A specialist maker of end-of-line machinery sells through regional dealers. Its customers, mostly drinks, feed and building-material plants, stack sacks, cases or whole layers of 1,200 × 1,000 mm onto pallets for two shifts a day. They need a floor-standing palletizing robot arm that takes goods from a conveyor and sets them down on pallets placed anywhere around it.

The load is always carried level and only has to turn about a vertical line. The arm works indoors in a fenced cell at 0 to 40 °C, among cardboard and product dust. Its control cabinet stands outside the fence. A dealer's fitter must be able to grease it, and to open any drive, without lifting the arm off its floor anchors. If the power fails, the load must stay where it is.

| Need | Target or limit |
|---|---|
| Load, gripper included | 160 kg, centred up to 300 mm below the tool face |
| Working zone | 1,300 to 2,700 mm from the turning axis, tool face 300 to 1,600 mm above the floor |
| Turning | full circle, ±180°; load ±180° |
| Top speed | 140°/s round the column, 136°/s at the arm's joints, 305°/s for the load |
| Load level | within 0.5° |
| Repeatability | ±1 mm |
| Mass of the arm | 2,000 kg at most |
| Tool face | ISO 9409-1, 125 mm pitch circle |
| Services at the tool | air at 6 bar, 12 low-voltage lines |
| Supply | 400 V three-phase, 11 kVA |
| Yearly volume | 300 |
| Factory cost, without cabinet | €24,000 |

**Design reasoning**

**What the pallet asks of the arm**

The load needs four freedoms: round, out, up, and a turn about the vertical. I call the axes S (swivel), L (lower arm), U (upper arm) and T (tool).

- The hardest corner is 2,700 mm out and 1,600 mm up. With the shoulder 120 mm ahead of the swivel axis and 830 mm high, and the tool 170 mm ahead of the wrist and 285 mm below it, shoulder and wrist must stand √(2,410² + 1,055²) = 2,631 mm apart.
- The wrist with its drive is estimated at 60 kg, so 220 kg hangs on the upper arm.
- I allow three times the static load in an emergency stop.

**Dividing the reach**

The lower arm is 1,070 mm and the upper arm 1,730 mm. The elbow stays between 22° and 158°, which gives a span of up to 2,751 mm.

Two arms of 1,400 mm also reach. But they move 380 kg of load, wrist and upper arm out by 0.33 m, which adds 1,230 N m to L. L has only about 1,000 N m to spare.

**Where the upper arm's motor sits**

| Option | Effect |
|---|---|
| Drive at the elbow | 101 kg of motor and reducer at 1.07 m costs L 1,060 N m. Leaving out a 100 kg link saves only half of that. |
| Drive at the shoulder, with crank and blade link | The weight stays in the head, and L and U share one motor and reducer type. |

I take the second. Crank and tail are both 425 mm. Near the elbow's open limit the blade acts on only 425 × sin 17° = 124 mm, so U's worst load, estimated at 3,930 N m, puts about 32 kN into it. A spherical roller bearing, 65 × 100 × 35, passes that force between the two hubs.

**Keeping the load level**

A pitch motor at the wrist would have to hold 220 × 9.81 × 0.17 = 367 N m. A unit like the tool's weighs 19 kg and adds 322 N m to U, which would also have to take up the 367 N m. Even with some 120 N m less for the rod that it replaces, U would need about 4,500 N m, more than its rated 4,400. It also costs a fifth servo.

Two rods and an elbow plate do the job passively. The upper levers stand at 125°, square to the rod at mid-travel, so 38° remains before the linkage lines up at either end of U's range of 17° up to 87° down. The lower levers are less well placed. With L fully back only 15° remains, the lever is 355 × sin 15° = 92 mm, and the rod carries 4 kN at rest.

The upper rod has threads of 2 and 1.5 mm pitch. One turn changes its length by 0.5 mm, or about 0.09° at the tool with the arm level.

**Carrying the lower arm's weight**

L must hold about 5,900 N m at worst (an estimate until the castings are weighed), against 4,400 rated. A counterweight giving 2.56 kN m at 0.4 m would weigh 650 kg and break the mass limit.

A spring balancer does it instead. Two nested springs pull with 5.4 kN upright and 12 kN at 85° forward, where the lever is 213 mm: 2.56 kN m. L is left with about 3,400 N m.

**Torque and speed, axis by axis**

| Axis | Needed | Reducer, rated / peak N m | Motor's share, N m | Motor speed at target |
|---|---|---|---|---|
| S | acceleration only | 3,100 / 7,800 | 35 × 139.1 = 4,870 | 3,246 of 4,000 rpm |
| L | 3,400 N m | 4,400 / 11,000 | 35 × 171 = 5,985 | 3,876 of 4,000 |
| U | 3,930 N m | 4,400 / 11,000 | 5,985 | 3,876 of 4,000 |
| T | a full layer, 33 kg m² | 410 / 1,020 | 8.3 × 81 = 672 | 4,118 of 4,500 |

At low speed the reducers set the limits. All are bought cycloidal units with their own main bearings, chosen for low backlash. The 60 N m brakes hold 10.3 kN m at L and U, enough even without the balancer.

At S's peak torque, payload and wrist at 1.3 m, where the push is greatest, are pushed sideways at no more than 7,800 / (220 × 1.3) = 27 m/s². With three times their weight, that puts up to about 20 kN on one wrist bearing.

**A full circle, with cables**

The swivel reducer is hollow. Its motor stands beside the axis and drives it through 32 and 125 teeth. Ten cables and hoses rise through a 56 mm tube, and 1.0 m of free bundle takes the half turn either way. Five clamps hold the branch to the wrist, with a free bow at each pivot.

A fixed stop would cost about 9° of the circle: finger and lug measure 58 mm together at 380 mm radius. So the stop is a dog that swings 17° each way between two buffers.

**When an axis overruns**

L, U and the elbow meet urethane buffers 0.3° past their ranges. L's peak torque on the rear stop, 193 mm from the shoulder, gives 57 kN. That force sizes the rod anchor, its bracket and their 16 mm shear pins.

**Pieces and processes at 300 a year**

Sand patterns pay back at this volume and permanent moulds do not. Castings get 1° to 1.5° of draft, and stock on machined faces.

| Pieces | Material | Process |
|---|---|---|
| Base, gear case, motor plates | cast iron | sand cast, milled |
| Head, arms, crank, elbow plate, rod anchor, stop hood | ductile iron, for shock and tension | sand cast, milled |
| Wrist housing | aluminium A356; each kilogram there costs U 17 N m | sand cast, milled |
| Blade link, lower rod | S355 plate | flame-cut, lugs and eyes machined |
| Flat sheet covers, connector plate | S235 | laser-cut |
| Pivot pins, studs | 42CrMo4 | turned, ground |
| Swivel gears | 16MnCr5 | hobbed, case-hardened, ground |
| Balancer barrel | S355, honed tube | sawn, welded to its ends |
| Springs | spring steel | coiled, ground, shot-peened |

Motors, reducers, bearings, seals, buffers and connectors are bought.

**Building and opening it**

1. Bolt the swivel reducer to the base from above, then add gear, gear case, motor and head. It opens the same way, with the base still anchored.
2. Nest crank and lower arm, lower them between the cheeks, and push in reducers and motors from both sides.
3. Add the upper arm with elbow plate and lower rod, then the blade, the wrist, built on a bench, and the upper rod.
4. Close the balancer in a press and slide it on with the lower arm upright.

The main pivots and reducers have grease nipples. The rod and balancer eyes use sealed bearings.

**Check against the brief**

| Target | Verdict |
|---|---|
| 160 kg | Met on holding torque: L 77%, U 89% of rated. The tilting loads on the swivel's and the tool's reducer bearings are to be confirmed with the supplier. |
| Working zone | Met: the elbow needs 33° to 139° over the zone, L 42° back to 57° forward of its 50° and 85°, U 8° up to 49° down of its 17° and 87°; greatest reach 3,041 mm |
| ±180°, load ±180° | Met: ±180° and ±360° |
| Speeds | The motors reach them, with 3% to spare at L and U. Under full load to be tested: lifting at top speed and full reach takes U 3,930 × 2.37 = 9.3 kW, more than its motor's 5.5 kW rating. Its torque at that speed and its heating over a cycle must be worked out; U may need a larger motor |
| Level, repeatability | To be tested at full load, once the play and give of rods, pivots and reducers are worked out |
| 2,000 kg | Met by estimate: 1,700 kg |
| Tool face | Met: M10 threads on a 125 mm circle |
| Air, 12 lines | Met, at two ports on the wrist: one 8 mm hose, one 12-core cable; the leads on to the turning gripper are not in the model yet |
| 11 kVA | To be tested: the motors' ratings add up to 17.8 kW, so it depends on the duty cycle, whose draw must be worked out |
| Load held without power | Met: the brakes hold 10.3 kN m, the load asks 5.9 at most |
| Service on its anchors | Met: S opens from above, L and U from the sides, T at the wrist |
| 300 a year | Met: sand patterns, bar and plate suit that number |
| 0 to 40 °C, dust | To be tested; lip seals guard the reducers and main pivots |
| Two shifts a day | Not shown: the life of reducers, bearings and gears must be calculated for that duty |
| €24,000 | Not costed: quotes for castings and bought parts are still to be asked. Served by three equal motors, two equal reducers, no pitch motor, sand castings and cut plate |

One weak spot I do not accept: the 80 mm buffers take about 0.4 kJ each, while the payload alone carries 4.4 kJ at full swivel speed and reach, and load and wrist 220 × (1.73 × 2.37)² / 2 = 1.9 kJ at U's full speed, so only the brakes stop a fast overrun. Before release, S, L, U and the elbow must get stops that halt the arm with its full load from top speed without the brakes. This need is missed. Still to be worked out are the whole energy on each axis, with the arm's own masses and the motors' rotors, and from it the stroke and force of each absorber and the metal that carries it. The model still lacks these stops.

Weak spots that stay open:
- The linkage has pinch points and relies on the cell's fence, whose gate must cut the drives and the brake supply; the buyer has yet to confirm that it does.
- The controller must keep the elbow within its limits and the wrist off base and floor; these limits must be set and proven before release.
- The wrist casting is not heat-treated, so its screws are tightened only to class 8.8 torque; its strength must be worked out, or the casting heat-treated.
- Spring fatigue, at up to 670 MPa, and the twisting bundle's life are still to be tested.

design.py (build123d, millimetres) builds the pieces and their assembly, and ends with product, the parts list, where each made piece names the folder of its shop programs. Its other words: bodies: what moves as one, the first standing still; joins: how the copies of a body hold; joints: a tree, each at 0 in the pose drawn; flexible: thin and springy; stops: copies that meet at the end of a range; loops: pins that close a linkage; couples: gears, screws, belts and cables; followers: pushed along until they touch; springs: their two ends; cables: drawn only; order: each copy with the way it comes from, and how far; show: about six seconds of the product at work; stands: false if it is held, hung or bolted down; mounted: what a wall, door or bench holds; pushed: stays until it is moved on; in_place: wound, tied or threaded where it sits; yearly: how many are made in a year; spec: the ratings, loads, sizes and flows of such a product; drives: what moves each axis; tools: tool points with their payload; unit: two parts of one bought reducer or screw; tolerances: datums, sizes and fits that matter, by piece. Part 1 of 4:

FILE: design.py
"""Four-axis palletizing robot, 160 kg: swivel S, lower arm L, upper arm U and tool T.

Base, gear case and head are drawn in the robot's frame. Each link is drawn in side view, in XY, with its
pivots along Z; that Z counts from the arm's middle plane toward the balancer's side.
"""

import math
from bisect import bisect
from functools import cache
from itertools import accumulate
from typing import NamedTuple

from build123d import *


def polar(start, length, angle):
    return (start[0] + length * math.cos(math.radians(angle)), start[1] + length * math.sin(math.radians(angle)))


def side(point=(0, 0), angle=0, z=0):
    """The place of a link that is drawn in side view."""
    return Location(Plane.XZ) * Pos(*point, z) * Rot(Z=angle)


def ring(circle, count, z, centre=(0, 0), start=0):
    return [(*polar(centre, circle / 2, start + 360 * k / count), z) for k in range(count)]


def grid(xs, ys, z):
    return [(x, y, z) for x in xs for y in ys]


def heading(angle):
    return (*polar((0, 0), 1, angle), 0)


def swung(point, angle, origin=(0, 0)):
    """A point that is given along and across a slanted line."""
    return polar(polar(origin, point[0], angle), point[1], angle + 90)


UP, DOWN, FLIP = (0, 0, 1), (0, 0, -1), Rot(X=180)
ON_FLOOR = (Align.CENTER, Align.CENTER, Align.MIN)
PITCH = {3: 0.5, 4: 0.7, 5: 0.8, 6: 1, 8: 1.25, 10: 1.5, 12: 1.75, 16: 2, 20: 2.5, 24: 3}  # ISO 261
CLEARANCE = {3: 3.4, 4: 4.5, 5: 5.5, 6: 6.6, 8: 9, 10: 11, 12: 13.5, 16: 17.5, 20: 22}  # ISO 273
SCREW_HEAD = {3: (5.5, 2.5), 4: (7, 3), 5: (8.5, 4), 6: (10, 5), 8: (13, 6), 10: (16, 8), 12: (18, 10), 16: (24, 14), 20: (30, 17)}  # ISO 4762: head, key
COUNTERBORE = {6: 11, 8: 15, 10: 18, 12: 20, 16: 26, 20: 33}  # DIN 974
DRAFT = 1
PRESS = 0.05  # a pressed shaft is so much larger than its bore
SEAT = 0.03  # a roller bearing's journal is so much over its size, and a taper roller bearing's housing under: n6, N7
SNUG, EASY = 0.012, 0.02  # a ball bearing's journal is so much over its size, k5, and its housing is H7; a journal that must slide in is so much under, g5
CLOSE = 0.03  # the play of a reducer's or motor's ground spigot: h6 in H7
SLIP, REGISTER = 0.05, 0.2  # any other pilot is so much smaller than its bore, if that is bored or milled
FLOAT = 0.5  # behind a steadying bearing, whose shaft a reducer already locates
SHIM = 0.5  # behind each taper roller bearing's cup: the pack is chosen at assembly to set the preload
LEAD_IN = 0.8
COVER_THICK = 3
DOWEL, SHEAR_PIN = (10, 30), (16, 40)  # ISO 8734, m6
DIAMOND = (3.2, 8)  # a pin beside a pilot only clocks: its g6 head is relieved to this rhombus, so that their distance may err by 0.13
GREY_IRON_PIN_HOLE = DOWEL[0] - 0.01  # grey iron takes a lighter press
GREASE_PORT, GREASE_WAY = (10, 1), 8  # DIN 71412 nipples and DIN 906 plugs
BUFFER, FRONT_BUFFER = (80, 40, 12, 25), (125, 63, 12, 25)  # diameter, height, stud, stud length


class Holes(NamedTuple):
    """Like holes: their mouths, the way out of the metal, and how they are cut."""

    kind: str
    at: list
    out: tuple
    d: float
    depth: float
    through: bool = False
    sink: tuple = ()
    pitch: float = 0

    def moved(self, place):
        out = (place * Pos(self.out)).position - place.position
        return self._replace(at=[tuple((place * Pos(p)).position) for p in self.at], out=tuple(out))

    def places(self, lift=0):
        return [Location(Plane(Vector(p) + Vector(self.out) * lift, z_dir=self.out)) for p in self.at]

    def seats(self):
        """Where the heads of screws bear."""
        return self.places(-self.sink[1] if self.sink else 0)

    def threads(self):
        return [{"male": False, "d": self.d, "pitch": self.pitch, "from": p, "to": Vector(p) - Vector(self.out) * self.depth} for p in self.at]


def tapped(at, out, d, depth, through=False, pitch=0):
    return Holes("tap", at, out, d, depth, through, pitch=pitch or PITCH[d])


def drilled(at, out, d, depth, sink=()):
    return Holes("drill", at, out, d, depth, True, sink)


def passing(at, out, screw, depth, sunk=0):
    return drilled(at, out, CLEARANCE[screw], depth, (COUNTERBORE[screw], sunk) if sunk else ())


def bored(at, out, d, depth, through=False):
    """Reamed or bored to H7, with a lead-in."""
    return Holes("fit", at, out, d, depth, through)


def blind(at, out, d, depth):
    return Holes("drill", at, out, d, depth)


def dowelled(at, out, pin=DOWEL):
    """The holes that dowels are pressed into."""
    return bored(at, out, pin[0] - SEAT, pin[1] / 2 + 2)


def mating(dowels):
    """The holes that slide over those dowels."""
    return dowels._replace(out=tuple(-Vector(dowels.out)), d=round(dowels.d) + SLIP)


def buffer_tap(point, z, angle):
    return tapped([(*point, z)], heading(angle), BUFFER[2], BUFFER[3] + 3)


def outlet(passage, face, level, rim, port=GREASE_PORT):
    """The way of a reducer's spent grease: into the face under its carrier, out along a radius, and the plug's thread."""
    radius, angle = passage
    mouth = [(*polar((0, 0), rim, angle), level)]
    return [blind([(*polar((0, 0), radius, angle), face)], UP if face > level else DOWN, GREASE_WAY, abs(face - level)),
            blind(mouth, heading(angle), port[0] - port[1], rim - radius + 6), tapped(mouth, heading(angle), port[0], 15, pitch=port[1])]


class Fork(NamedTuple):
    """A pivot whose stepped pin is drawn into the inner link up to its collar, and runs in a taper roller bearing in each cheek."""

    bearing: tuple  # bore, outside, width
    seal: tuple  # track, outside, width
    cheek: tuple  # inner and outer face, from the middle
    back: float  # the cup's back, from the middle
    cap: tuple  # flange, dome
    screws: tuple  # size, circle, count, first angle
    link: tuple  # half of its width, length of each press seat

    def seats(self):
        """The far and the near press seat; both are larger than the seals' tracks, which pass through them untouched."""
        return self.seal[0] + 4, self.seal[0] + 1

    def pin_diameters(self):
        """Journal, seal track, near press seat, middle and far press seat."""
        far, near = self.seats()
        return self.bearing[0] + SEAT, self.seal[0], near + PRESS, near + 1 - EASY, far + PRESS

    def link_bores(self, *xs):
        (half, land), (far, near) = self.link, self.seats()
        return [bored(grid(xs, [0], -half), DOWN, far, 2 * half - land), bored(grid(xs, [0], half), UP, near, land, True)]

    def draw_thread(self):
        return tapped([(0, 0, self.back - 1)], UP, 16, 28)

    def sides(self, centre, z):
        """Both ends of the pivot, each looking outward."""
        return [Pos(centre) * Rot(Z=self.screws[3]) * turn * Pos(Z=z) for turn in (Pos(), FLIP)]

    def bores(self, centre):
        return [bored([(0, 0, 0)], UP, self.bearing[1] - SEAT, self.cheek[1] - self.cheek[0], True).moved(p) for p in self.sides(centre, self.cheek[1])]

    def taps(self, centre):
        size, circle, count, _ = self.screws
        return [tapped(ring(circle, count, 0), UP, size, 3 * size).moved(p) for p in self.sides(centre, self.cheek[1])]

    def seal_place(self):
        return Pos(Z=self.cheek[0] + SEAL_INSET + self.seal[2]) * FLIP

    def shim(self):
        return (self.bearing[1] - 11, self.bearing[1] - 0.3, SHIM)

    def cap_holes(self):
        size, circle, count, _ = self.screws
        return passing(ring(circle, count, CAP_THICK), UP, size, CAP_THICK, CAP_SUNK)


class Reducer(NamedTuple):
    """A two-stage cycloidal reducer; its output face lies on z = 0 and its motor side looks up."""

    carrier: tuple  # diameter, height, pilot, bore
    case: tuple  # body, flange, spigot
    flange: tuple  # underside, top
    case_screws: tuple  # size, circle, count
    bolts: tuple  # size, circle, count, grip
    seal: tuple  # track, outside, width
    o_ring: tuple  # bore, cord: on the case's flange
    face_ring: tuple  # the same, under the carrier
    passage: tuple  # radius, angle: grease that is pumped in on the motor's side passes the gearing and leaves the carrier here

    def case_ring(self, z):
        _, circle, count = self.case_screws
        return ring(circle, count, z, start=180 / count)

    def bolt_ring(self, z):
        _, circle, count, _ = self.bolts
        return ring(circle, count, z)

    def dowel(self, z):
        _, circle, count, _ = self.bolts
        return dowelled(ring(circle, 1, z, start=180 + 180 / count), UP)


class Servo(NamedTuple):
    """An AC servo motor; its flange lies on z = 0 and its shaft points down."""

    flange: tuple  # square, thickness
    pilot: float
    pilot_high: float
    screws: tuple  # size, circle
    shaft: tuple  # diameter, length, end thread
    key: tuple  # DIN 6885: width, height, length, depth in the shaft
    rotor: float
    ends: tuple  # of stator, brake and encoder
    encoder: float
    leads: int  # the way along y that its angled plugs are turned

    def screw_ring(self, z):
        return ring(self.screws[1], 4, z, start=45)

    def plugs(self):
        """Where the power lead and the encoder lead leave."""
        return [(self.flange[0] / 2 + PLUG_OUT, self.leads * PLUG_LONG, self.ends[0] - 25), (self.encoder / 2 + PLUG_OUT, self.leads * PLUG_LONG, self.ends[2] - 20)]


SHOULDER = (-120, 830)
LOWER_ARM, LOWER_ANGLE = 1070, 42
UPPER_ARM, UPPER_ANGLE = 1730, 18.5
TAIL, TAIL_DROP = 425, 5
UPPER_LEVER = polar((0, 0), 390, 125)
LOWER_LEVER = polar((0, 0), 355, 25)
TOOL_AHEAD, TOOL_DOWN = 170, 285
BALANCER_ARM, BALANCER_RISE = 945, 215  # its pins, from the shoulder
CRANK_ANGLE = UPPER_ANGLE - TAIL_DROP
ELBOW = polar(SHOULDER, LOWER_ARM, LOWER_ANGLE)
WRIST = polar(ELBOW, -UPPER_ARM, UPPER_ANGLE)
CRANK_PIN, TAIL_PIN = polar(SHOULDER, TAIL, CRANK_ANGLE), polar(ELBOW, TAIL, CRANK_ANGLE)
ANCHOR, PLATE_REAR = [(x + LOWER_LEVER[0], z + LOWER_LEVER[1]) for x, z in (SHOULDER, ELBOW)]
PLATE_TOP, HORN = [(x + UPPER_LEVER[0], z + UPPER_LEVER[1]) for x, z in (ELBOW, WRIST)]
BALANCER_TOP, BALANCER_FOOT = polar(SHOULDER, BALANCER_ARM, LOWER_ANGLE), polar(SHOULDER, BALANCER_RISE, 90)
BALANCER_SPAN = math.dist(BALANCER_TOP, BALANCER_FOOT)
BALANCER_ANGLE = math.degrees(math.atan2(BALANCER_TOP[1] - BALANCER_FOOT[1], BALANCER_TOP[0] - BALANCER_FOOT[0]))
BLADE_PLANE, LOWER_ROD_PLANE, BALANCER_PLANE = -48, 91, 305
LOWER_RANGE = (-50, 85)  # from upright, forward
UPPER_RANGE = (-17, 87)  # from level, downward
ELBOW_RANGE = (22, 158)  # between the two arms
OVERRUN = 0.3  # a buffer is met so many degrees past each end of these three ranges

# ---- Drives
SWIVEL_REDUCER = Reducer((310, 100, 160, 138), (400, 470, 396), (50, 80), (12, 440, 16), (16, 250, 16, 75), (310, 350, 18), (402, 3), (285, 3), (132, 101))
ARM_REDUCER = Reducer((240, 114, 100, 58), (320, 370, 290), (70, 100), (12, 348, 16), (16, 190, 12, 95), (240, 270, 15), (300, 3), (220, 3), (70, 105))
TOOL_REDUCER = Reducer((120, 62, 50, 38), (160, 190, 148), (14, 28), (8, 175, 12), (10, 88, 8, 50), (120, 140, 12), (153, 2), (104, 3), (34, 112))
CASE_FOOT, SPIGOT_HIGH, PILOT_HIGH = 6, 12, 6
SWIVEL_RATIO, ARM_RATIO, TOOL_RATIO = 35.61, 171, 81
BIG_SERVO = Servo((180, 18), 114.3, 3.2, (12, 200), (35, 58, 10), (10, 8, 40, 5), 104, (205, 255, 295), 130, -1)
TOOL_SERVO = Servo((130, 12), 110, 6, (8, 145), (22, 44, 6), (6, 6, 28, 3.5), 68, (118, 150, 185), 100, 1)
SHAFT_SHOULDER, PLUG_OUT, PLUG_LONG = 8, 16, 34
MOTOR_THREAD = (BIG_SERVO.screws[0], 20)  # size, depth; blind, to keep the grease in
MOTOR_O_RING, TOOL_MOTOR_O_RING, TUBE_O_RING, OUTLET_O_RING = (125, 3), (110, 3), (76, 3), (14, 3)
INPUT_NOSE = 30  # an input gear's toothed end, beyond the motor's shaft
MODULE, GEAR_TEETH, PINION_TEETH, BACKLASH = 2, 125, 32, 0.1
GEAR_DISTANCE = MODULE * (GEAR_TEETH + PINION_TEETH) / 2

# ---- Pivots
CAP_THICK, CAP_DOME, CAP_SUNK = 10, 4, 6
ELBOW_FORK = Fork((60, 95, 23), (68, 95, 10), (126, 170), 165, (150, 104), (8, 130, 4, 45), (122, 40))
WRIST_FORK = Fork((50, 80, 20), (60, 80, 8), (72, 122), 114, (124, 76), (8, 100, 3, 55), (67, 36))
BLADE_FORK = Fork((40, 68, 19), (50, 68, 8), (33, 67), 64, (100, 62), (6, 84, 3, 50), (27, 24))
# The shims spring the elbow's cheeks 0.7 apart and the wrist's 0.1, so that the bearings keep their preload under load.
SEAL_INSET = 2  # the lips look away from the bearings: they keep dirt out, and let spent grease pass
PIN_COLLAR = (12, 4)  # over the seal's track, thickness
EYE_BEARING = (30, 58, 42)
EYE_D, EYE_WIDE, EYE_SHOULDER, EYE_THROAT = 84, 50, 3, 50
EYE_CIRCLIP = (61, 2, 2.15)  # DIN 472 58 x 2: groove, ring, slot
EYE_SEAT = EYE_SHOULDER - EYE_WIDE / 2
EYE_TOP = EYE_SEAT + EYE_BEARING[2]
JOURNAL = EYE_BEARING[2] - 0.5  # short, so that the end washer clamps the cones
WASHER = (42, 7)
PIN_D = 40
PIN_HEAD, PIN_SCREWS = (86, 52), (6, 69, 3)
PIN_HOLES = passing(ring(*PIN_SCREWS[1:], CAP_THICK), UP, PIN_SCREWS[0], CAP_THICK, CAP_SUNK)
PIN_TAPS = tapped(ring(*PIN_SCREWS[1:], 0), UP, PIN_SCREWS[0], 15)
END_THREAD = (10, 22)
PULLER_TAP = tapped([(0, 0, CAP_THICK + CAP_DOME)], UP, 10, 16)
EYE_BORE = bored([(0, 0, EYE_WIDE / 2)], UP, EYE_BEARING[1] - SEAT, EYE_WIDE - EYE_SHOULDER)
CAP_PORT = tapped([(0, 0, CAP_THICK + CAP_DOME)], UP, GREASE_PORT[0], 12, True, GREASE_PORT[1])
WRIST_CAP_PORT = CAP_PORT.moved(Pos(polar((0, 0), 28, -76)))

# ---- Base
DRUM_R, DRUM_HIGH, DRUM_WALL = 368, 296, 22
FOOT_HALF, FOOT_FLAT, FOOT_THICK = 335, (195, 372), 30
BASE_FLOOR, BASE_SEAT, BASE_SEAT_R = 24, 70, 166
BOX_END, BOX_HALF, BOX_TOP, BOX_WALL = 525, 200, 243, 14
BOX_MIDDLE, BOX_MOUTH = 135, (320, 146)
CHANNEL_WIDE, CHANNEL_HIGH, CHANNEL_MOUTH = 64, 46, (240, 340)
CHANNEL_MIDDLE, CHANNEL_LONG = (CHANNEL_MOUTH[1] / 2 - 17, 0), CHANNEL_MOUTH[1] + 34
CHANNEL_EARS, EAR_SLOT, CHANNEL_SEAT = (40, 215), (116, 20), 7.5  # its cover hangs by four ears
CHANNEL_COVER_HOLES = passing(grid(CHANNEL_EARS, (-44, 44), COVER_THICK), UP, 6, COVER_THICK)
ON_CHANNEL_COVER = Pos(Z=CHANNEL_SEAT) * FLIP
BASE_CHANNEL_TAPS = tapped([(x, y, 0) for x, y, _ in CHANNEL_COVER_HOLES.at], UP, 6, 12).moved(ON_CHANNEL_COVER)
EARTH_TAP, EARTH_WASHER = tapped([(440, 177, BOX_TOP)], UP, 8, 20)._replace(sink=(20, 2)), (8.4, 15, 0.8)  # on a bare seat
DRUM_STRIP = (-54, 20, 10)  # the zero mark's strip: angle, width, height
ZERO_MARK = (8, 22)  # a notch in the strip and one in the skirt: cutter, length
BASE_MARK = (*polar((0, 0), DRUM_R + 7, DRUM_STRIP[0]), DRUM_HIGH - 4 - ZERO_MARK[1])
TUBE_BORE, TUBE_D, TUBE_TOP, TUBE_FLANGE = 56, 65, 256, (112, 6)
TUBE_SPIGOT = (66, 4)
BUNDLE, CABLE_BUSH, TUBE_LINER = 50, (80, 100), 2  # the bush grips the cables at the tube's foot; the liner at its top only keeps them off the rim
TUBE_FOOT = BASE_SEAT - PILOT_HIGH - 1
ANCHOR_SPACING = (520, 610)  # M20 floor anchors
BASE_ANCHORS = drilled([(i * a / 2, j * b / 2, FOOT_THICK) for a, b in (ANCHOR_SPACING, ANCHOR_SPACING[::-1]) for i in (-1, 1) for j in (-1, 1)], UP, 22, FOOT_THICK, (40, 2))
BASE_LOCATORS = bored([(i * 310, -i * 310, 0) for i in (-1, 1)], DOWN, 12, FOOT_THICK, True)  # for pins in the site's floor plate
BASE_TAPS = tapped(SWIVEL_REDUCER.bolt_ring(BASE_SEAT)[1:], UP, 16, 28)  # none over the cable channel
BASE_DOWEL = SWIVEL_REDUCER.dowel(BASE_SEAT)._replace(d=GREY_IRON_PIN_HOLE)
SUMP_PORT = (22, 1.5)
BASE_OUTLET = outlet(SWIVEL_REDUCER.passage, BASE_SEAT, 45, DRUM_R, SUMP_PORT)  # along a thick rib to the drum's far side
BASE_TUBE_SEAT = bored([(0, 0, TUBE_FOOT)], UP, TUBE_SPIGOT[0], TUBE_SPIGOT[1] + 1)
BASE_PILOT = bored([(0, 0, BASE_SEAT)], UP, SWIVEL_REDUCER.carrier[2], BASE_SEAT - TUBE_FOOT)
TUBE_HOLES = passing(grid((-24, 24), (-42, 42), TUBE_FLANGE[1]), UP, 6, TUBE_FLANGE[1])
BASE_TUBE_TAPS = tapped([(x, y, TUBE_FOOT) for x, y, _ in TUBE_HOLES.at], UP, 6, 12)
PANEL, PANEL_THICK, GASKET_THICK = (372, 196), 6, 2
ON_BOX = Location(Plane((BOX_END, 0, BOX_MIDDLE), (0, 1, 0), (1, 0, 0)))
ON_PANEL = ON_BOX * Pos(Z=GASKET_THICK)
PANEL_HOLES = passing(grid((-173, 0, 173), (-86, 86), PANEL_THICK), UP, 6, PANEL_THICK)
BASE_PANEL_TAPS = tapped([(x, y, 0) for x, y, _ in PANEL_HOLES.at], UP, 6, 12).moved(ON_BOX)
SOCKETS, SOCKET_CUTOUT, SOCKET_SCREWS = [(-70, 34), (-70, -34)], (112, 35), (130, 32)  # size 24 B bulkhead housings
PANEL_TAPS = tapped([(x + i * SOCKET_SCREWS[0] / 2, y + j * SOCKET_SCREWS[1] / 2, PANEL_THICK) for x, y in SOCKETS for i in (-1, 1) for j in (-1, 1)], UP, 4, PANEL_THICK, True)
AIR_PORT = tapped([(125, -50, PANEL_THICK)], UP, 16, PANEL_THICK, True, 1)
USER_PORT = tapped([(65, -50, PANEL_THICK)], UP, 16, PANEL_THICK, True, 1.5)
BOARD, BOARD_AT, BOARD_PLUG, STANDOFF = (90, 64, 1.6), (85, 20), (-22, -18), 12
BOARD_HOLES = drilled(grid((-40, 40), (-27, 27), BOARD[2]), UP, 3.2, BOARD[2])
BOARD_PEGS = drilled([(23.2, 10, BOARD[2]), (-23.2, 22, BOARD[2])], UP, 2.6, BOARD[2])  # of the cell's holder
PANEL_BOARD_TAPS = tapped([(x + BOARD_AT[0], y + BOARD_AT[1], 0) for x, y, _ in BOARD_HOLES.at], DOWN, 3, PANEL_THICK, True)

# ---- Swivel stop
STOP_PAD = BOX_TOP + 3
HOOD_PLAN = [(410, -150, 4), (521, -56, 10), (521, 56, 10), (410, 150, 4)]
HOOD_FOOT = [(380, -162, 6), (492, -162, 6), (521, -70, 6), (521, 70, 6), (492, 162, 6), (380, 162, 6), (380, 120, 6), (408, 110, 6), (408, -110, 6), (380, -120, 6)]
HOOD_HIGH, HOOD_WALL, HOOD_POST = 96, 10, (402, 142, 16, 78)  # a corner post: x, y, radius, height
HOOD_HOLES = drilled([(x, j * y, HOOD_WALL) for x, y in ((466, 146), (494, 116)) for j in (-1, 1)], UP, CLEARANCE[8], HOOD_WALL, (COUNTERBORE[8], 2))
BASE_HOOD_TAPS = tapped([(x, y, STOP_PAD) for x, y, _ in HOOD_HOLES.at], UP, 8, 15)
BASE_HOOD_DOWELS = dowelled(grid([426], (-108, 108), STOP_PAD), UP, SHEAR_PIN)
HOOD_DOWELS = mating(BASE_HOOD_DOWELS).moved(Pos(Z=-STOP_PAD))
# The swivel's peak torque puts 21 kN on the dog's finger and 10 MPa on a buffer, which takes 0.4 kJ; from full speed the brakes stop the head.
DOG_PIVOT, DOG_LONG, DOG_WIDE, DOG_THICK = 484, 109, 44, 51
DOG_FINGER, DOG_HIGH, DOG_BODY = (16, 34), 70, (76, 83)  # the body stands behind the skirt: its length from the pivot, its height
DOG_SWING = 17  # lets the head turn half a degree past 180 either way
DOG_RELIEF = (8, 9)  # clears the blend at the drum
DOG_PIN, DOG_PIN_SUNK = (20, 120), 22  # pressed into the base, and carried by the hood's roof too
DOG_HOLE = bored([(0, 0, DOG_BODY[1])], UP, DOG_PIN[0] + 2 * SLIP, DOG_BODY[1], True)
BASE_PIN_SEAT = bored([(DOG_PIVOT, 0, STOP_PAD)], UP, DOG_PIN[0] - SEAT, DOG_PIN_SUNK)
HOOD_BOSS = (20, DOG_BODY[1] + 0.5)  # under the roof, to keep the dog down: radius, underside
HOOD_PIN_HOLE = bored([(DOG_PIVOT, 0, HOOD_BOSS[1])], DOWN, DOG_HOLE.d, HOOD_HIGH - HOOD_BOSS[1], True)


def by_dog(along, j):
    """On the hood's wall, a buffer's height from the flank of the swung dog."""
    return swung((-along, j * (DOG_WIDE / 2 + BUFFER[1])), -j * DOG_SWING, (DOG_PIVOT, 0))


HOOD_ROOM = [(*by_dog(140, -1), 4), (*by_dog(0, -1), 4), (510, -45, 6), (510, 45, 6), (*by_dog(0, 1), 4), (*by_dog(140, 1), 4)]
HOOD_BUFFER_TAPS = [buffer_tap(by_dog(44, j), 43, -j * (90 + DOG_SWING))._replace(depth=32, through=True) for j in (-1, 1)]
STOP_GROOVE, STOP_LUG, LIP_GAP = (365, 395), 24, 110  # under the skirt, whose lip is open beside the lug for the buffers' stroke

# ---- Gear case and swivel gears
CASE_SEAT = BASE_SEAT + SWIVEL_REDUCER.flange[1]
MOTOR_SEAT, CASE_RIM, CASE_RIM_R = 240, (299, 324), 358
CASE_FLOOR, CASE_BOSS, CASE_RING_R, CASE_WALL_R = (216, 236), (60, 209), 238, (284, 304)
GEAR_LEVEL, GEAR_WIDE, GEAR_BORE, GEAR_PILOT = 182, 24, 68, 84
GEAR_BEARING, TUBE_SEAL = (80, 100, 10), (TUBE_D, 85, 10)
PINION_FOOT, PINION_WIDE, PINION_HUB = 180, 28, 52
ON_SWIVEL_MOTOR = Pos(GEAR_DISTANCE, 0, MOTOR_SEAT) * Rot(Z=-90)
GEAR_HOLES = passing(ring(114, 6, GEAR_WIDE), UP, 8, GEAR_WIDE, 9)
CASE_RIM_TAPS = tapped([(*polar((0, 0), 338, j * 90 + k * 33), CASE_RIM[1]) for j in (-1, 1) for k in (-1, 0, 1)], UP, 20, CASE_RIM[1] - CASE_RIM[0], True)
CASE_DOWEL = dowelled([(-CASE_WALL_R[1], 0, CASE_RIM[1])], UP)._replace(d=GREY_IRON_PIN_HOLE)
CASE_HOLES = passing(SWIVEL_REDUCER.case_ring(CASE_FLOOR[1])[1:-1], UP, 12, CASE_FLOOR[1] - CASE_SEAT, 2)  # none under the motor
CASE_MOTOR_TAPS = tapped(BIG_SERVO.screw_ring(0), UP, *MOTOR_THREAD).moved(ON_SWIVEL_MOTOR)
CASE_TAP_BOSS = (12, 5)  # under the two that lie over the centre gear: radius, height
CASE_SPIGOT = bored([(0, 0, CASE_SEAT)], DOWN, SWIVEL_REDUCER.case[2], SPIGOT_HIGH + 2)
CASE_BEARING = bored([(0, 0, CASE_BOSS[1])], DOWN, GEAR_BEARING[1], GEAR_BEARING[2] + FLOAT)
CASE_SEAL = bored([(0, 0, MOTOR_SEAT)], UP, TUBE_SEAL[1], MOTOR_SEAT - CASE_BOSS[1] - CASE_BEARING.depth, True)
CASE_MOTOR_PILOT = bored([(GEAR_DISTANCE, 0, MOTOR_SEAT)], UP, BIG_SERVO.pilot, MOTOR_SEAT - CASE_FLOOR[0] + 1)
CASE_PORT = tapped([(110, -140, MOTOR_SEAT)], UP, GREASE_PORT[0], MOTOR_SEAT - CASE_FLOOR[0], True, GREASE_PORT[1])  # under the deck's mouth
ARCH_R, ARCH_TOP = 100, 615  # the harness rises on the axis, and arches down to a clamp on the floor
CLAMP, TRUNK_CLAMP, CLAMP_STUD = (22, 30), (BUNDLE, 46), (8, 12)  # bore, height of its middle
CASE_CLAMP_TAP = tapped([(-2 * ARCH_R, -86, CASE_FLOOR[1])], UP, CLAMP_STUD[0], 16)
CASE_DRAINS = drilled(ring(520, 6, CASE_FLOOR[1], start=30), UP, 8, CASE_FLOOR[1] - CASE_FLOOR[0])

# ---- Turning head
SKIRT_R, SKIRT, DECK = 400, (300, 345), 455
HEAD_HALF, HEAD_WALL, HEAD_FRONT, HEAD_REAR = 250, 20, -312, 147
HEAD_EDGE, DECK_CORNER, COVE = 12, 70, 20
HEAD_KNEE = (592, 680)  # between these heights the walls lean in to the cheeks
CHEEK, CHEEK_R, REDUCER_FACE = (160, 235), 228, 130
CHEEK_SEAT = REDUCER_FACE + ARM_REDUCER.flange[0]
CHEEK_RECESS = ARM_REDUCER.case[1] + 4
CHEEK_OUTLINE = [(HEAD_FRONT, SKIRT[1] - 5), (HEAD_REAR, SKIRT[1] - 5), (HEAD_REAR, 762, 20), (60, 850), (-330, 850), (-392, 772, 25), (-392, 648, 14), (HEAD_FRONT, 648, 14)]
FRONT_WALL_TOP, DECK_MOUTH = 596, 272
BRACKET_OUTLINE = [(90, 700), (150, 714), (254, 752, 6), (254, 826, 6), (90, 826)]
BRACKET_ROOT, BRACKET_BACK = [(55, 826, 6), (55, 692, 6)], 125  # it is thickened inward, and laps the cheek
ANCHOR_SEAT = 180
EYE_BOSSES, EYE_BOSS = [(-361, 282), (116, 282)], (32, 716, 766)  # radius, underside, seat
LUG_R, STUD_SEAT, STUD_SHANK = 45, 240, 66
STUD_GROOVE, SET_SCREW_LONG = (34, 10, 54), 20  # a set screw stands in the groove: floor, width, depth under the seat
ON_CHEEKS = [side(SHOULDER) * turn * Pos(Z=REDUCER_FACE) for turn in (Pos(), Rot(Y=180))]
HEAD_PILOT = bored([(0, 0, SKIRT[0])], DOWN, 2 * CASE_RIM_R, CASE_RIM[1] - SKIRT[0])
HEAD_RIM_HOLES = passing([(x, y, SKIRT[1]) for x, y, _ in CASE_RIM_TAPS.at], UP, CASE_RIM_TAPS.d, SKIRT[1] - CASE_RIM[1], 2)
HEAD_MARK = (*polar((0, 0), SKIRT_R + 2, DRUM_STRIP[0]), SKIRT[0] + ZERO_MARK[1])
# A 10 pin drops through the near cheek into the lower arm when that is upright, and through the far one into the crank when the upper arm is level
ZERO_R, ARM_ZERO, CRANK_ZERO = 204, 25, 15
CHEEK_ZEROS = [bored([(*polar(SHOULDER, ZERO_R, angle), j * CHEEK[1])], (0, 0, j), DOWEL[0], CHEEK[1] - CHEEK[0], True).moved(side()) for j, angle in ((1, 90 + ARM_ZERO), (-1, CRANK_ZERO - TAIL_DROP))]
CHEEK_BORES = [bored([(0, 0, ARM_REDUCER.flange[0])], UP, ARM_REDUCER.case[0], CHEEK_SEAT - CHEEK[0], True).moved(p) for p in ON_CHEEKS]
CHEEK_TAPS = [tapped(ARM_REDUCER.case_ring(ARM_REDUCER.flange[0]), UP, 12, 23).moved(p) for p in ON_CHEEKS]
WALL_BOSS = (18, 5)  # for fork-lift brackets
WALL_TAPS = [tapped([(x, j * (HEAD_HALF + WALL_BOSS[1]), z) for x in (-208, 48) for z in (478, 562)], (0, j, 0), 16, 30) for j in (-1, 1)]
EYE_TAPS = tapped([(x, j * y, EYE_BOSS[2]) for x, y in EYE_BOSSES for j in (-1, 1)], UP, 24, EYE_BOSS[2] - EYE_BOSS[1], True)
HEAD_STUD_BORE = bored([(*BALANCER_FOOT, STUD_SEAT)], UP, PIN_D, STUD_SEAT - CHEEK[0], True).moved(side())
HEAD_STUD_LOCK = tapped([(*polar(BALANCER_FOOT, LUG_R, 90), STUD_SEAT - STUD_GROOVE[2])], heading(90), 8, LUG_R - PIN_D / 2, True).moved(side())
SIDE_COVER, SIDE_COVER_AT, SIDE_PAD, SIDE_WINDOW = (264, 78), (85, 410), 7, (100, 36)
ON_SIDE_COVER = side(SIDE_COVER_AT, z=HEAD_HALF + SIDE_PAD)
SIDE_COVER_HOLES = passing(grid((-122, 0, 122), (-23, 23), COVER_THICK), UP, 6, COVER_THICK)
HEAD_COVER_TAPS = tapped([(x, y, 0) for x, y, _ in SIDE_COVER_HOLES.at], UP, 6, 12).moved(ON_SIDE_COVER)
HEAD_CLIP_TAPS = tapped([(-11, 562, HEAD_HALF), (-284, 412, HEAD_HALF)], UP, 6, 11).moved(side())
CABLE_HOLES, CABLE_HOLE_R = [(-135, 570), (-135, 490)], 21  # near and far
ON_GROMMETS = [side(hole) * turn * Pos(Z=HEAD_HALF) for hole, turn in zip(CABLE_HOLES, (Pos(), FLIP))]
GROMMET = (27, 3)  # bore, lip
FRONT_BUFFER_TAP = tapped([(-290, -41, 600)], UP, FRONT_BUFFER[2], FRONT_BUFFER[3] + 3)  # under the middle of the lower arm

# ---- Motor plates, from the reducer's flange
MOTOR_PLATE_RIM, MOTOR_PLATE_HIGH, MOTOR_PLATE_R, MOTOR_PLATE_ROOM = 20, 45, 160, 17
MOTOR_PLATE_HOLES = passing(ARM_REDUCER.case_ring(MOTOR_PLATE_RIM), UP, 12, MOTOR_PLATE_RIM)
MOTOR_PLATE_TAPS = tapped(BIG_SERVO.screw_ring(MOTOR_PLATE_HIGH), UP, *MOTOR_THREAD)
MOTOR_PLATE_PORT = tapped([(125, 0, MOTOR_PLATE_HIGH)], UP, GREASE_PORT[0], MOTOR_PLATE_HIGH - MOTOR_PLATE_ROOM, True, GREASE_PORT[1])
MOTOR_PLATE_SPIGOT = bored([(0, 0, 0)], DOWN, ARM_REDUCER.case[2], SPIGOT_HIGH + 2)
MOTOR_PLATE_PILOT = bored([(0, 0, MOTOR_PLATE_HIGH)], UP, BIG_SERVO.pilot, MOTOR_PLATE_HIGH - MOTOR_PLATE_ROOM, True)

# ---- Rod anchor, from its pin, and the rear stop
ANCHOR_FACES, ANCHOR_BOSS_R = (120, 265), 46
ANCHOR_POST = [(-43, -150, 6), (43, -150, 6), (43, 0), (-43, 0)]
ANCHOR_FOOT = [(-52, -226, 8), (52, -226, 8), (52, -146, 8), (-52, -146, 8)]
ANCHOR_PAD, ANCHOR_WINDOW = ((0, -189), (98, 66)), ((-66, 178), (40, 40))
ANCHOR_RELIEF = [(-170, 110), (-135, 110), (-137, ANCHOR_SEAT + 6, 16), (-170, ANCHOR_SEAT - 4)]  # a round throat between post and pad: y, z
ANCHOR_POCKETS = [(-20, -98, 230, 28, 84), (18, -98, 230, 24, 84), (-18, -218, 240, 52, 40)]  # x, y, floor, width, height
ANCHOR_BORE = bored([(0, 0, ANCHOR_FACES[1])], UP, PIN_D, ANCHOR_FACES[1] - ANCHOR_FACES[0], True)
ANCHOR_TAPS = tapped(grid((-14, 14), (-206, -174), ANCHOR_SEAT), DOWN, 16, 28)
ANCHOR_DOWELS = bored(grid((-35, 35), [-190], ANCHOR_SEAT), DOWN, SHEAR_PIN[0] + SLIP, SHEAR_PIN[1] / 2 + 2)  # two shear pins take the stop's load
BRACKET_HOLES = passing([(x, y, BRACKET_BACK) for x, y, _ in ANCHOR_TAPS.at], DOWN, 16, ANCHOR_SEAT - BRACKET_BACK).moved(side(ANCHOR))
BRACKET_DOWELS = ANCHOR_DOWELS._replace(out=UP, d=SHEAR_PIN[0] - SEAT, depth=BRACKET_HOLES.depth, through=True).moved(side(ANCHOR))
STOP_END, STOP_ANGLE, STOP_D, STOP_FLAT, STOP_LONG = (332, 800), 151, 75, 33, 218
ON_STOP = side(STOP_END, STOP_ANGLE, ANCHOR_FACES[0] - STOP_FLAT) * Rot(Y=90)
STOP_HOLES = passing([(STOP_FLAT, 0, z) for z in (124, 170)], (1, 0, 0), 12, 2 * STOP_FLAT, 16)
ANCHOR_STOP_TAPS = tapped([(-STOP_FLAT, 0, z) for _, _, z in STOP_HOLES.at], (1, 0, 0), 12, 24).moved(side(ANCHOR).inverse() * ON_STOP)
STOP_DOWEL = dowelled([(-STOP_FLAT, 0, 147)], (1, 0, 0), SHEAR_PIN)
ANCHOR_STOP_DOWEL = STOP_DOWEL.moved(side(ANCHOR).inverse() * ON_STOP)
STOP_FLAT_FROM = 70

# ---- Lower arm: rows of x along it, y0 to y1 deep and z0 to z1 wide
ARM_ROWS = [(0, -105, 115, -36, 120), (130, -72, 150, -32, 118), (260, -20, 176, -46, 116), (400, 5, 186, -92, 122), (540, 2, 178, -148, 152),
            (680, -16, 156, -186, 186), (820, -40, 128, -190, 190), (950, -60, 100, -172, 172), (LOWER_ARM, -72, 76, -162, 162)]
ARM_FULLNESS, ARM_WALL = 5, 15
ARM_ROOM_HALF = 140  # the hollow is no wider, so that the walls thicken into the fork's cheeks
HUB_R, HUB_FAR, HUB_ROOM, HUB_CORE = 125, -45, (107, -18, 92), 84
HUB_BEARING = (65, 100, 35)  # spherical rollers: it passes the blade's force from crank to lower arm
HUB_BOSS_R, HUB_BOSS_FACE = 66, -58
ELBOW_BOSS_R, STUD_BOSS_R = 82, 40
HUB_SLOT = [(*polar((0, 0), r, angle), 8) for r, angle in ((80, 130), (160, 130), (190, 182), (160, 235), (80, 235))]  # the harness swings in it
CROTCH_X, SHUT = 760, ELBOW_RANGE[0] - OVERRUN
SHUT_SEAT = swung((-390, -5 - BUFFER[1]), -SHUT, (LOWER_ARM, 0))  # the root's belt meets this buffer when the elbow shuts
CROTCH = [(CROTCH_X, -150), (CROTCH_X, SHUT_SEAT[1] - 3 - (CROTCH_X - SHUT_SEAT[0]) * math.tan(math.radians(SHUT)), 20), swung((-320, -3), -SHUT, SHUT_SEAT), (1220, 218), (1220, -150)]
OPEN_SEAT = (804, 13)  # and the pad under the tail this one when it opens
ELBOW_BUFFER_TAPS = [buffer_tap(*seat)._replace(through=True) for seat in ((SHUT_SEAT, 0, 90 - SHUT), (OPEN_SEAT, -62, -90))]
ARM_CLAMP_TAPS = [tapped([(72, 14, HUB_ROOM[1])], UP, CLAMP_STUD[0], HUB_ROOM[1] - HUB_FAR, True), tapped([(785, 5, 80)], heading(90), CLAMP_STUD[0], 14, True)]


def anvil(point, way, end, wide):
    """A pad on the lower arm that lies flat on a buffer's tip just past one end of the range"""
    angle = 90 + end + math.copysign(OVERRUN, end)
    middle = swung((point[0] - SHOULDER[0], point[1] - SHOULDER[1]), -angle)
    return [(*swung((x, j * y), way - angle, middle), 6) for x, y, j in ((0, wide / 2, 1), (0, wide / 2, -1), (80, wide / 2 + 8, -1), (80, wide / 2 + 8, 1))]


ARM_ANVILS = [(anvil(polar(STOP_END, STOP_LONG + BUFFER[1], STOP_ANGLE), STOP_ANGLE, LOWER_RANGE[0], 88), -6, 124),
              (anvil(polar(FRONT_BUFFER_TAP.at[0][::2], FRONT_BUFFER[1], 90), 90, LOWER_RANGE[1], 130), -22, 104)]
ARM_VENTS, VENT_D = [(330, 92), (560, 88)], 36  # core prints
ARM_TAPS = tapped(ARM_REDUCER.bolt_ring(REDUCER_FACE), UP, 16, 28)  # blind, to keep the reducer's grease in
ARM_DOWEL = ARM_REDUCER.dowel(REDUCER_FACE)
ARM_PILOT = bored([(0, 0, REDUCER_FACE)], UP, ARM_REDUCER.carrier[2], PILOT_HIGH + 1)
ARM_BEARING_SEAT = bored([(0, 0, HUB_BOSS_FACE)], DOWN, HUB_BEARING[1], HUB_BEARING[2] + 2 * FLOAT)
ARM_STUD_BORE = bored([(BALANCER_ARM, 0, STUD_SEAT)], UP, PIN_D, STUD_SHANK + 4)
ARM_STUD_LOCK = tapped([(BALANCER_ARM, -STUD_BOSS_R - 1, STUD_SEAT - STUD_GROOVE[2])], heading(-90), 8, STUD_BOSS_R + 1 - PIN_D / 2, True)
ARM_OUTLET = outlet(ARM_REDUCER.passage, REDUCER_FACE, 112, HUB_R - 1)
ARM_ZERO_HOLE = bored([(*polar((0, 0), ZERO_R, ARM_ZERO), ARM_ROWS[1][4])], UP, DOWEL[0], ARM_WALL + 3, True)
ARM_ELBOW = (LOWER_ARM, 0, 0)

# ---- Crank
CRANK_FORK = (TAIL, 0, BLADE_PLANE)
CRANK_OUTLINE = [(0, -118), (330, -108, 120), (420, -147, 20), (474, -147, 10), (464, -30), (TAIL, 50), (270, 58, 200), (0, 118)]
CRANK_CHEEK = [(315, -96, 14), (438, -117, 8), (449, -140, 7), (469, -140, 7), (458, -10, 20), (TAIL, 44, 20), (372, 40, 30), (315, -40, 30)]
CRANK_HUB_TOP, CRANK_COLLAR, CRANK_BRIDGE = -76, 76, -64
FORK_BOSS_R, CRANK_WINDOW = 57, (215, -15, 26)
CRANK_TAPS = tapped(ARM_REDUCER.bolt_ring(-REDUCER_FACE), DOWN, 16, 29)
CRANK_PILOT = bored([(0, 0, -REDUCER_FACE)], DOWN, ARM_REDUCER.carrier[2], PILOT_HIGH + 1)
CRANK_DOWEL, *CRANK_OUTLET = [holes.moved(Rot(Y=180)) for holes in (ARM_DOWEL, *ARM_OUTLET)]
CRANK_ZERO_HOLE = bored([(*polar((0, 0), ZERO_R, CRANK_ZERO), BLADE_PLANE - BLADE_FORK.cheek[1] + 3)], DOWN, DOWEL[0], 16)
# The upper arm's stops: a buffer under the crank and one on its spur meet the two ends of a ledge inside the far cheek.
SPUR_ANGLE, CRANK_STOP_PLANE, CRANK_STOP_HALF = 195, -95, 32
CRANK_SEATS = [((250, -118), -90), (swung((230, -20), SPUR_ANGLE), SPUR_ANGLE + 90)]
CRANK_SPUR = [(*swung(corner, SPUR_ANGLE), 8) for corner in ((60, -20), (40, -112), (270, -58), (270, -20))]
CRANK_PAD = [(190, -80, 8), (208, -118, 8), (292, -118, 8), (300, -80, 8)]
CRANK_BUFFER_TAPS = [buffer_tap(seat, CRANK_STOP_PLANE, way) for seat, way in CRANK_SEATS]
LEDGE_FOOT = 540
LEDGE_FACES = [swung(swung((BUFFER[1], across), way, seat), end + math.copysign(OVERRUN, end) - TAIL_DROP, SHOULDER) for (seat, way), end in zip(CRANK_SEATS, UPPER_RANGE) for across in (44, -44)]
LEDGE = [(*corner, 4) for corner in (*LEDGE_FACES, (LEDGE_FACES[3][0] + 20, LEDGE_FOOT), (LEDGE_FACES[0][0] - 10, LEDGE_FOOT))]

# ---- Blade link, from the crank pin
BLADE_THICK, BLADE_LUG, BLADE_LUG_R = 60, 2 * BLADE_FORK.link[0], 55  # thicknesses
BLADE_OUTLINE = [(0, -50), (31, -62, 14), (35, -205, 120), (140, -309, 130), (520, -309, 700), (780, -248, 450), (922, -162, 30), (1021, -162, 28), (1032, -86, 30),
                 (1090, -45), (1040, 44), (850, -100, 290), (700, -148, 280), (525, -108, 250), (385, -8, 120), (262, -11, 200), (8, 53)]
BLADE_STEPS = [((-1, -114), (168, 53)), ((941, 40), (1064, -134))]  # the lugs are faced up to these lines
BLADE_BORES = BLADE_FORK.link_bores(0, LOWER_ARM)
BLADE_EAR = drilled([(1000, -131, BLADE_THICK / 2)], UP, 20, BLADE_THICK)
BLADE_TAPS = tapped(grid((143, 502), (-151, -243), BLADE_THICK / 2), UP, 10, 20)  # for trim weights
BLADE_TOOLING = drilled(BLADE_TAPS.at, UP, 8.5, BLADE_THICK)

# ---- Upper arm root, from the elbow
ROOT_FRONT, ROOT_TOP, ROOT_UNDER, ROOT_HALF, ROOT_WALL = -425, 191, -3, 118, 12
ROOT_OUTLINE = [(ROOT_FRONT, ROOT_TOP), (ROOT_FRONT, ROOT_UNDER), (200, ROOT_UNDER, 60), (342, -60, 12), (378, 8, 40), (420, 27, 30), (469, 27, 14), (465, 130, 25), (320, ROOT_TOP, 60)]
ROOT_BULGE = (125, 200, 152)  # the near wall swells round the lower rod: from, to, height
ROOT_HUB_R, ROOT_HUB_HALF = 68, ELBOW_FORK.link[0]
SLOT_FLOOR, SLOT_PADS, SLOT_PAD_R = 26, (30, 82), 48
SLOT_OUTLINE = [(-83, -10), (-83, -120), (520, -120), (520, 230), (-392, 230)]
ROOT_TAIL = (*polar((0, 0), TAIL, -TAIL_DROP), BLADE_PLANE)
TAIL_OUTLINE = [(270, -10), (350, -70, 30), (415, -88), (472, -30), (460, 60), (270, 60)]
TAIL_GAP = [(240, -130), (345, -20, 30), (385, 48, 30), (520, 75), (520, -130)]
TAIL_PAD = [(236, -10), (238, -66, 6), (276, -82, 6), (305, -35)]
ARM_COVER = (146, 102)
FRONT_COVER_AT, TAIL_COVER_AT = (-290, 63), (375, 99)
FRONT_COVER_HOLES = passing([(-63, -41, COVER_THICK), (63, 41, COVER_THICK)], UP, 6, COVER_THICK)
TAIL_COVER_HOLES = passing([(-63, 41, COVER_THICK), (63, -41, COVER_THICK)], UP, 6, COVER_THICK)
TAIL_COVER_CORNER = (60, 25)
ARM_WINDOW, TAIL_WINDOW = (100, 62), (64, 56)
ON_FRONT_COVERS = [Pos(*FRONT_COVER_AT, 0) * turn * Pos(Z=ROOT_HALF) for turn in (Pos(), FLIP)]
ON_TAIL_COVER = Pos(*TAIL_COVER_AT, ROOT_BULGE[2])
ROOT_COVER_TAPS = [tapped([(x, y, 0) for x, y, _ in holes.at], UP, 6, ROOT_WALL, True).moved(place)
                   for holes, place in zip((FRONT_COVER_HOLES, FRONT_COVER_HOLES, TAIL_COVER_HOLES), (*ON_FRONT_COVERS, ON_TAIL_COVER))]
ROOT_BORES = ELBOW_FORK.link_bores(0)
ROOT_FRONT_WALL, JOINT_MIDDLE, JOINT_MOUTH = 44, 92, (112, 100)
ROOT_TAPS = tapped([(ROOT_FRONT, y, z) for y in (22, 89, 160) for z in (-92, 92)], (-1, 0, 0), 16, 28)
ROOT_DOWELS = dowelled([(ROOT_FRONT, y, 0) for y in (14, 172)], (-1, 0, 0))
ROOT_CABLE_MOUTH = ((-225, -66), (130, 56))
ROOT_CLAMP_TAP = tapped([(-320, ROOT_UNDER + ROOT_WALL, ROOT_CABLE_MOUTH[0][1])], heading(90), CLAMP_STUD[0], ROOT_WALL, True)

EYE_HOLLOWS, EYE_HOLLOW_R = grid((-320, 320), [226], 0), 52  # the upper rod's eye dips into them while a buffer gives
ROOT_CLIP_TAP, ROOT_PIP = tapped([(169, 74, 144)], UP, 6, 20, True), (143, ROOT_TOP)

# ---- Forearm, from the elbow
FOREARM_FLANGE, FOREARM_HALF, FOREARM_WALL, NOSE_R, NOSE_HALF = 22, 60, 10, 60, WRIST_FORK.link[0]  # widths
FLANGE_BACK = ROOT_FRONT - FOREARM_FLANGE
FOREARM_OUTLINE = [(FLANGE_BACK + 8, 188), (-502, 188, 60), (-636, 155, 100), (-1490, 90, 400), (-UPPER_ARM, 57), (-UPPER_ARM, -57), (-650, 18, 60), (-604, 0, 40), (FLANGE_BACK + 8, 0)]
FOREARM_ROOM = [(-380, 148), (-450, 148, 6), (-460, 168, 8), (-500, 168, 40), (-610, 147, 100), (-1490, 80, 400), (-1665, 55, 14),
                (-1665, -42, 14), (-640, 29, 40), (-595, 18, 40), (-460, 18, 8), (-450, 36, 6), (-380, 36)]
FOREARM_RIBS, RIB_THICK, RIB_END = (51, 128), 13, -635
NOSE_STOP = [(-1696, -40), (-1696, -67, 4), (-1664, -67, 4), (-1664, -40)]
FOREARM_PADS = [((-1643, -45), (48, 30)), ((-1461, -36), (34, 24))]
FOREARM_SLOPE, FOREARM_COVER, FOREARM_WINDOW = 4, (126, 84), (80, 56)
ON_FOREARM_COVER = Pos(-998, -11) * Rot(Z=FOREARM_SLOPE) * Rot(X=90)
FOREARM_COVER_HOLES = passing(grid((-53, 53), [0], COVER_THICK), UP, 6, COVER_THICK)
FOREARM_COVER_TAPS = tapped([(x, y, 0) for x, y, _ in FOREARM_COVER_HOLES.at], UP, 6, 15, True).moved(ON_FOREARM_COVER)
FOREARM_MOUTH, FOREARM_MOUTH_HALF = [(-1655, 10, 8), (-1712, -50, 8), (-1712, -80), (-1575, -80), (-1575, -20, 8)], 32  # the cables leave here
FOREARM_CLAMP_TAP = tapped([(-1600, 5, FOREARM_WALL - FOREARM_HALF)], UP, CLAMP_STUD[0], FOREARM_WALL, True)
FOREARM_HOLES = passing([(FLANGE_BACK - 3, y, z) for _, y, z in ROOT_TAPS.at], (-1, 0, 0), 16, FOREARM_FLANGE + 3)
SCREW_PAD = 28
FOREARM_DOWELS = mating(ROOT_DOWELS)
FOREARM_TIE_HOLES = drilled([(x, y, FOREARM_HALF) for x, y in ((-1410, 33), (-1388, 35), (-860, 112))], UP, 7, 2 * FOREARM_HALF)
FOREARM_BORES = WRIST_FORK.link_bores(-UPPER_ARM)

# ---- Elbow plate, from the elbow, and the levelling rods
PLATE_OUTLINE = [(-258, 300), (-50, -30), (30, -48), (336, 118), (316, 184), (130, 188, 200), (-200, 334)]  # below the arm's top
PLATE_WEB, PLATE_HUB, PLATE_TOP_BOSS, PLATE_REAR_BOSS = (39, 57), (65, 36, 69), (45, 32, 64), (47, 36, 54)  # radius, from, to
PLATE_RIB = [(-250, 292), (-162, 152, 6), (-188, 310)]
PLATE_BEARING = (70, 100, 13)  # crossed rollers: the two rods lie beside the plate, and tilt it with up to 800 N m
PLATE_THROAT, SPACER = 92, (80, 13)  # the near spacer is faced to suit the slot at assembly
PLATE_STACK = (SLOT_PADS[0] + SPACER[1], SLOT_PADS[1] - SPACER[1])
PLATE_SEAT = bored([(0, 0, PLATE_HUB[2])], UP, PLATE_BEARING[1], PLATE_HUB[2] - PLATE_STACK[0])
PRESSER = (126, 6)  # clamps the split outer rings; the hub is faced to nip them by 0.02, drawn flush
PRESSER_HOLES = passing(ring(114, 8, PRESSER[1]), UP, 5, PRESSER[1])
PRESSER_TAPS = tapped([(x, y, PLATE_HUB[2]) for x, y, _ in PRESSER_HOLES.at], UP, 5, 13)
PLATE_PIN_BORE = bored([(*UPPER_LEVER, PLATE_TOP_BOSS[2])], UP, PIN_D, PLATE_TOP_BOSS[2] - PLATE_TOP_BOSS[1], True)
PLATE_STUD_BORE = bored([(*LOWER_LEVER, PLATE_REAR_BOSS[2])], UP, 36, PLATE_REAR_BOSS[2] - PLATE_REAR_BOSS[1], True)
STUD_HOLES = PIN_HOLES._replace(at=ring(PIN_SCREWS[1], 6, -CAP_THICK), out=DOWN)
STUD_TAPS = tapped(ring(PIN_SCREWS[1], 6, PLATE_REAR_BOSS[2], LOWER_LEVER), UP, PIN_SCREWS[0], PLATE_STUD_BORE.depth, True)
PIN_SEAT = PLATE_TOP_BOSS[2]
TOP_PIN_TAPS = PIN_TAPS.moved(Pos(*UPPER_LEVER, PIN_SEAT))
PLATE_WINDOWS = [(-40, 130, 24), (150, 105, 30)]
LOWER_ROD_BAR, LOWER_ROD_NECK = 28, 62
LOWER_ROD_TOOLING = drilled(grid((90, 620, LOWER_ARM - 90), [0], EYE_WIDE / 2), UP, 6, EYE_WIDE)  # clamping holes
ROD_D, ROD_PITCH, ROD_THREAD, ROD_IN = 30, 1.5, 70, 38
HORN_PITCH = 2  # coarser at the wrist's end, so that turning the rod sets the flange level
ROD_EYE = (124, 42)  # length from its pin, depth
ROD_NUT = (46, 24)  # across flats, height
ROD_EYE_TAP = tapped([(ROD_EYE[0], 0, 0)], (1, 0, 0), ROD_D, 46, pitch=ROD_PITCH)
HORN_EYE_TAP = ROD_EYE_TAP._replace(pitch=HORN_PITCH)
ROD_LONG = UPPER_ARM - 2 * (ROD_EYE[0] - ROD_IN)

# ---- Wrist, from its pivot
WRIST_HALF, WRIST_WALL, WRIST_UNDER, WRIST_FLOOR, WRIST_MOTOR_SEAT = 114, 14, -168, -106, -100
WRIST_OUTLINE = [(-293, -69, 11), (-293, -151, 12), (-264, WRIST_UNDER - 6), (-56, WRIST_UNDER - 6), (-43, -110, 60), (-20, -64, 30), (20, -30), (24, 48, 20), (-130, 213, 30), (-150, 258, 40),
                 (-186, 325), (-256, 312), (-238, 262, 30), (-241, 211, 30), (-251, 118, 50), (-234, 70, 90), (-234, -15, 80), (-260, -69, 14)]
HORN_NECK, HORN_HALF, HORN_BOSS_R, HORN_SLOT = (213, 260), 58, 45, (28, 250)  # widths
WRIST_BOSS_R, WRIST_PAD_R, WRIST_ROOF = 65, 88, 203
ROOF_POCKET = ((-194, WRIST_ROOF), (66, 66))
WRIST_RIB, WRIST_RIB_FACE = [(-90, WRIST_FLOOR - 6), (0, WRIST_FLOOR - 6), (0, 0), (-56, 0)], 76  # inside each wall, from the pivot's boss to the floor
ON_TOOL_AXIS = Pos(-TOOL_AHEAD, 0) * Rot(X=-90)  # its z is the height from the wrist pivot
TOOL_OUTPUT = WRIST_UNDER - TOOL_REDUCER.flange[1]
WRIST_SPIGOT = bored([(0, 0, WRIST_UNDER)], DOWN, TOOL_REDUCER.case[2], 38).moved(ON_TOOL_AXIS)
WRIST_MOTOR_PILOT = bored([(0, 0, WRIST_UNDER + WRIST_SPIGOT.depth)], DOWN, TOOL_SERVO.pilot, WRIST_MOTOR_SEAT - WRIST_UNDER - WRIST_SPIGOT.depth, True).moved(ON_TOOL_AXIS)
WRIST_CASE_TAPS = tapped(TOOL_REDUCER.case_ring(WRIST_UNDER), DOWN, 8, 24).moved(ON_TOOL_AXIS)
WRIST_MOTOR_TAPS = tapped(TOOL_SERVO.screw_ring(WRIST_MOTOR_SEAT), UP, 8, 21).moved(ON_TOOL_AXIS)
WRIST_PORTS = [tapped([(-TOOL_AHEAD, -148, j * WRIST_HALF)], (0, 0, j), GREASE_PORT[0], 12, pitch=GREASE_PORT[1]) for j in (-1, 1)]  # the near one lets the air out; the far one fills
WRIST_DUCTS = [drilled(port.at, port.out, 9, WRIST_HALF - TOOL_REDUCER.case[2] / 2) for port in WRIST_PORTS]
WRIST_REBATE = (118, 2.3)  # for the O-ring round the motor's pilot
WRIST_AIR_PORT, WRIST_USER_PORT = [tapped([(WRIST_OUTLINE[0][0], -91, z)], (-1, 0, 0), port.d, WRIST_WALL, True, port.pitch) for port, z in ((AIR_PORT, 52), (USER_PORT, 84))]
WRIST_CLAMP_TAP = tapped([(-165, 102, WRIST_WALL - WRIST_HALF)], UP, CLAMP_STUD[0], WRIST_WALL, True)
HORN_BORE = bored([(*UPPER_LEVER, PIN_SEAT)], UP, PIN_D, 2 * PIN_SEAT, True)
WRIST_COVER = (274, 222, 34, 14)  # across corners and flats, thickness, bevel
WRIST_COVER_ROOM, WRIST_COVER_BORE = (TOOL_REDUCER.case[1] + REGISTER, 24), 150  # the reducer's flange centres the cover and its seal
WRIST_COVER_HOLES = passing(ring(226, 4, 0, start=45), DOWN, 8, WRIST_COVER[2], 9)
WRIST_COVER_LEVEL = WRIST_UNDER - WRIST_COVER[2]
WRIST_COVER_TAPS = tapped([(x, y, WRIST_UNDER) for x, y, _ in WRIST_COVER_HOLES.at], DOWN, 8, 18).moved(ON_TOOL_AXIS)
WRIST_COVER_PORT = tapped([(0, -WRIST_COVER[1] / 2, 18)], heading(-90), GREASE_PORT[0], (WRIST_COVER[1] - WRIST_COVER_ROOM[0]) / 2, True, GREASE_PORT[1])  # drains the room between the two seals
SEAL_RING = (180, 16)
SEAL_RING_HOLES = passing(ring(166, 4, 0, start=45), DOWN, 6, SEAL_RING[1])
SEAL_RING_TAPS = tapped(SEAL_RING_HOLES.at, DOWN, 6, WRIST_COVER[2] - WRIST_COVER_ROOM[1], True)
FLANGE_D, FLANGE_THICK, FLANGE_CIRCLE, FLANGE_BORE = 160, 20, 125, 80  # ISO 9409-1-125-6-M10, with four more threads and a second pin hole
HUB_D, HUB_HIGH, HUB_NECK = 146, TOOL_OUTPUT + TOOL_DOWN - FLANGE_THICK, 25
FLANGE_TAPS = tapped([p for k, p in enumerate(ring(FLANGE_CIRCLE, 12, 0)) if k % 6], DOWN, 10, FLANGE_THICK, True)
FLANGE_PINS = bored(ring(FLANGE_CIRCLE, 2, 0), DOWN, 10, 10)
HUB_CIRCLE = 104
FLANGE_HOLES = passing(ring(HUB_CIRCLE, 6, 0, start=15), DOWN, 10, FLANGE_THICK, 11)
HUB_TAPS = [tapped(TOOL_REDUCER.bolt_ring(HUB_HIGH), UP, 10, 18), tapped(FLANGE_HOLES.at, DOWN, 10, 19)]
HUB_DOWELS = [TOOL_REDUCER.dowel(HUB_HIGH), dowelled(ring(HUB_CIRCLE, 1, 0, start=45), DOWN)]
FLANGE_DOWEL = mating(HUB_DOWELS[1]).moved(Pos(Z=FLANGE_THICK))._replace(depth=FLANGE_THICK, through=True)
HUB_OUTLET = outlet(TOOL_REDUCER.passage, HUB_HIGH, 32, HUB_D / 2)
HUB_MARK, CARRIER_MARK = [blind([(0, d / 2, z)], heading(90), 3, 2) for d, z in ((HUB_D, HUB_HIGH - HUB_NECK - 5), (SEAL_RING[0], 5))]  # in line at the tool's zero

# ---- Balancer, along its axis from the upper pin
BARREL_D, BARREL_WALL, BARREL = 210, 5, (64, 622)  # honed cylinder tube, 200 H8
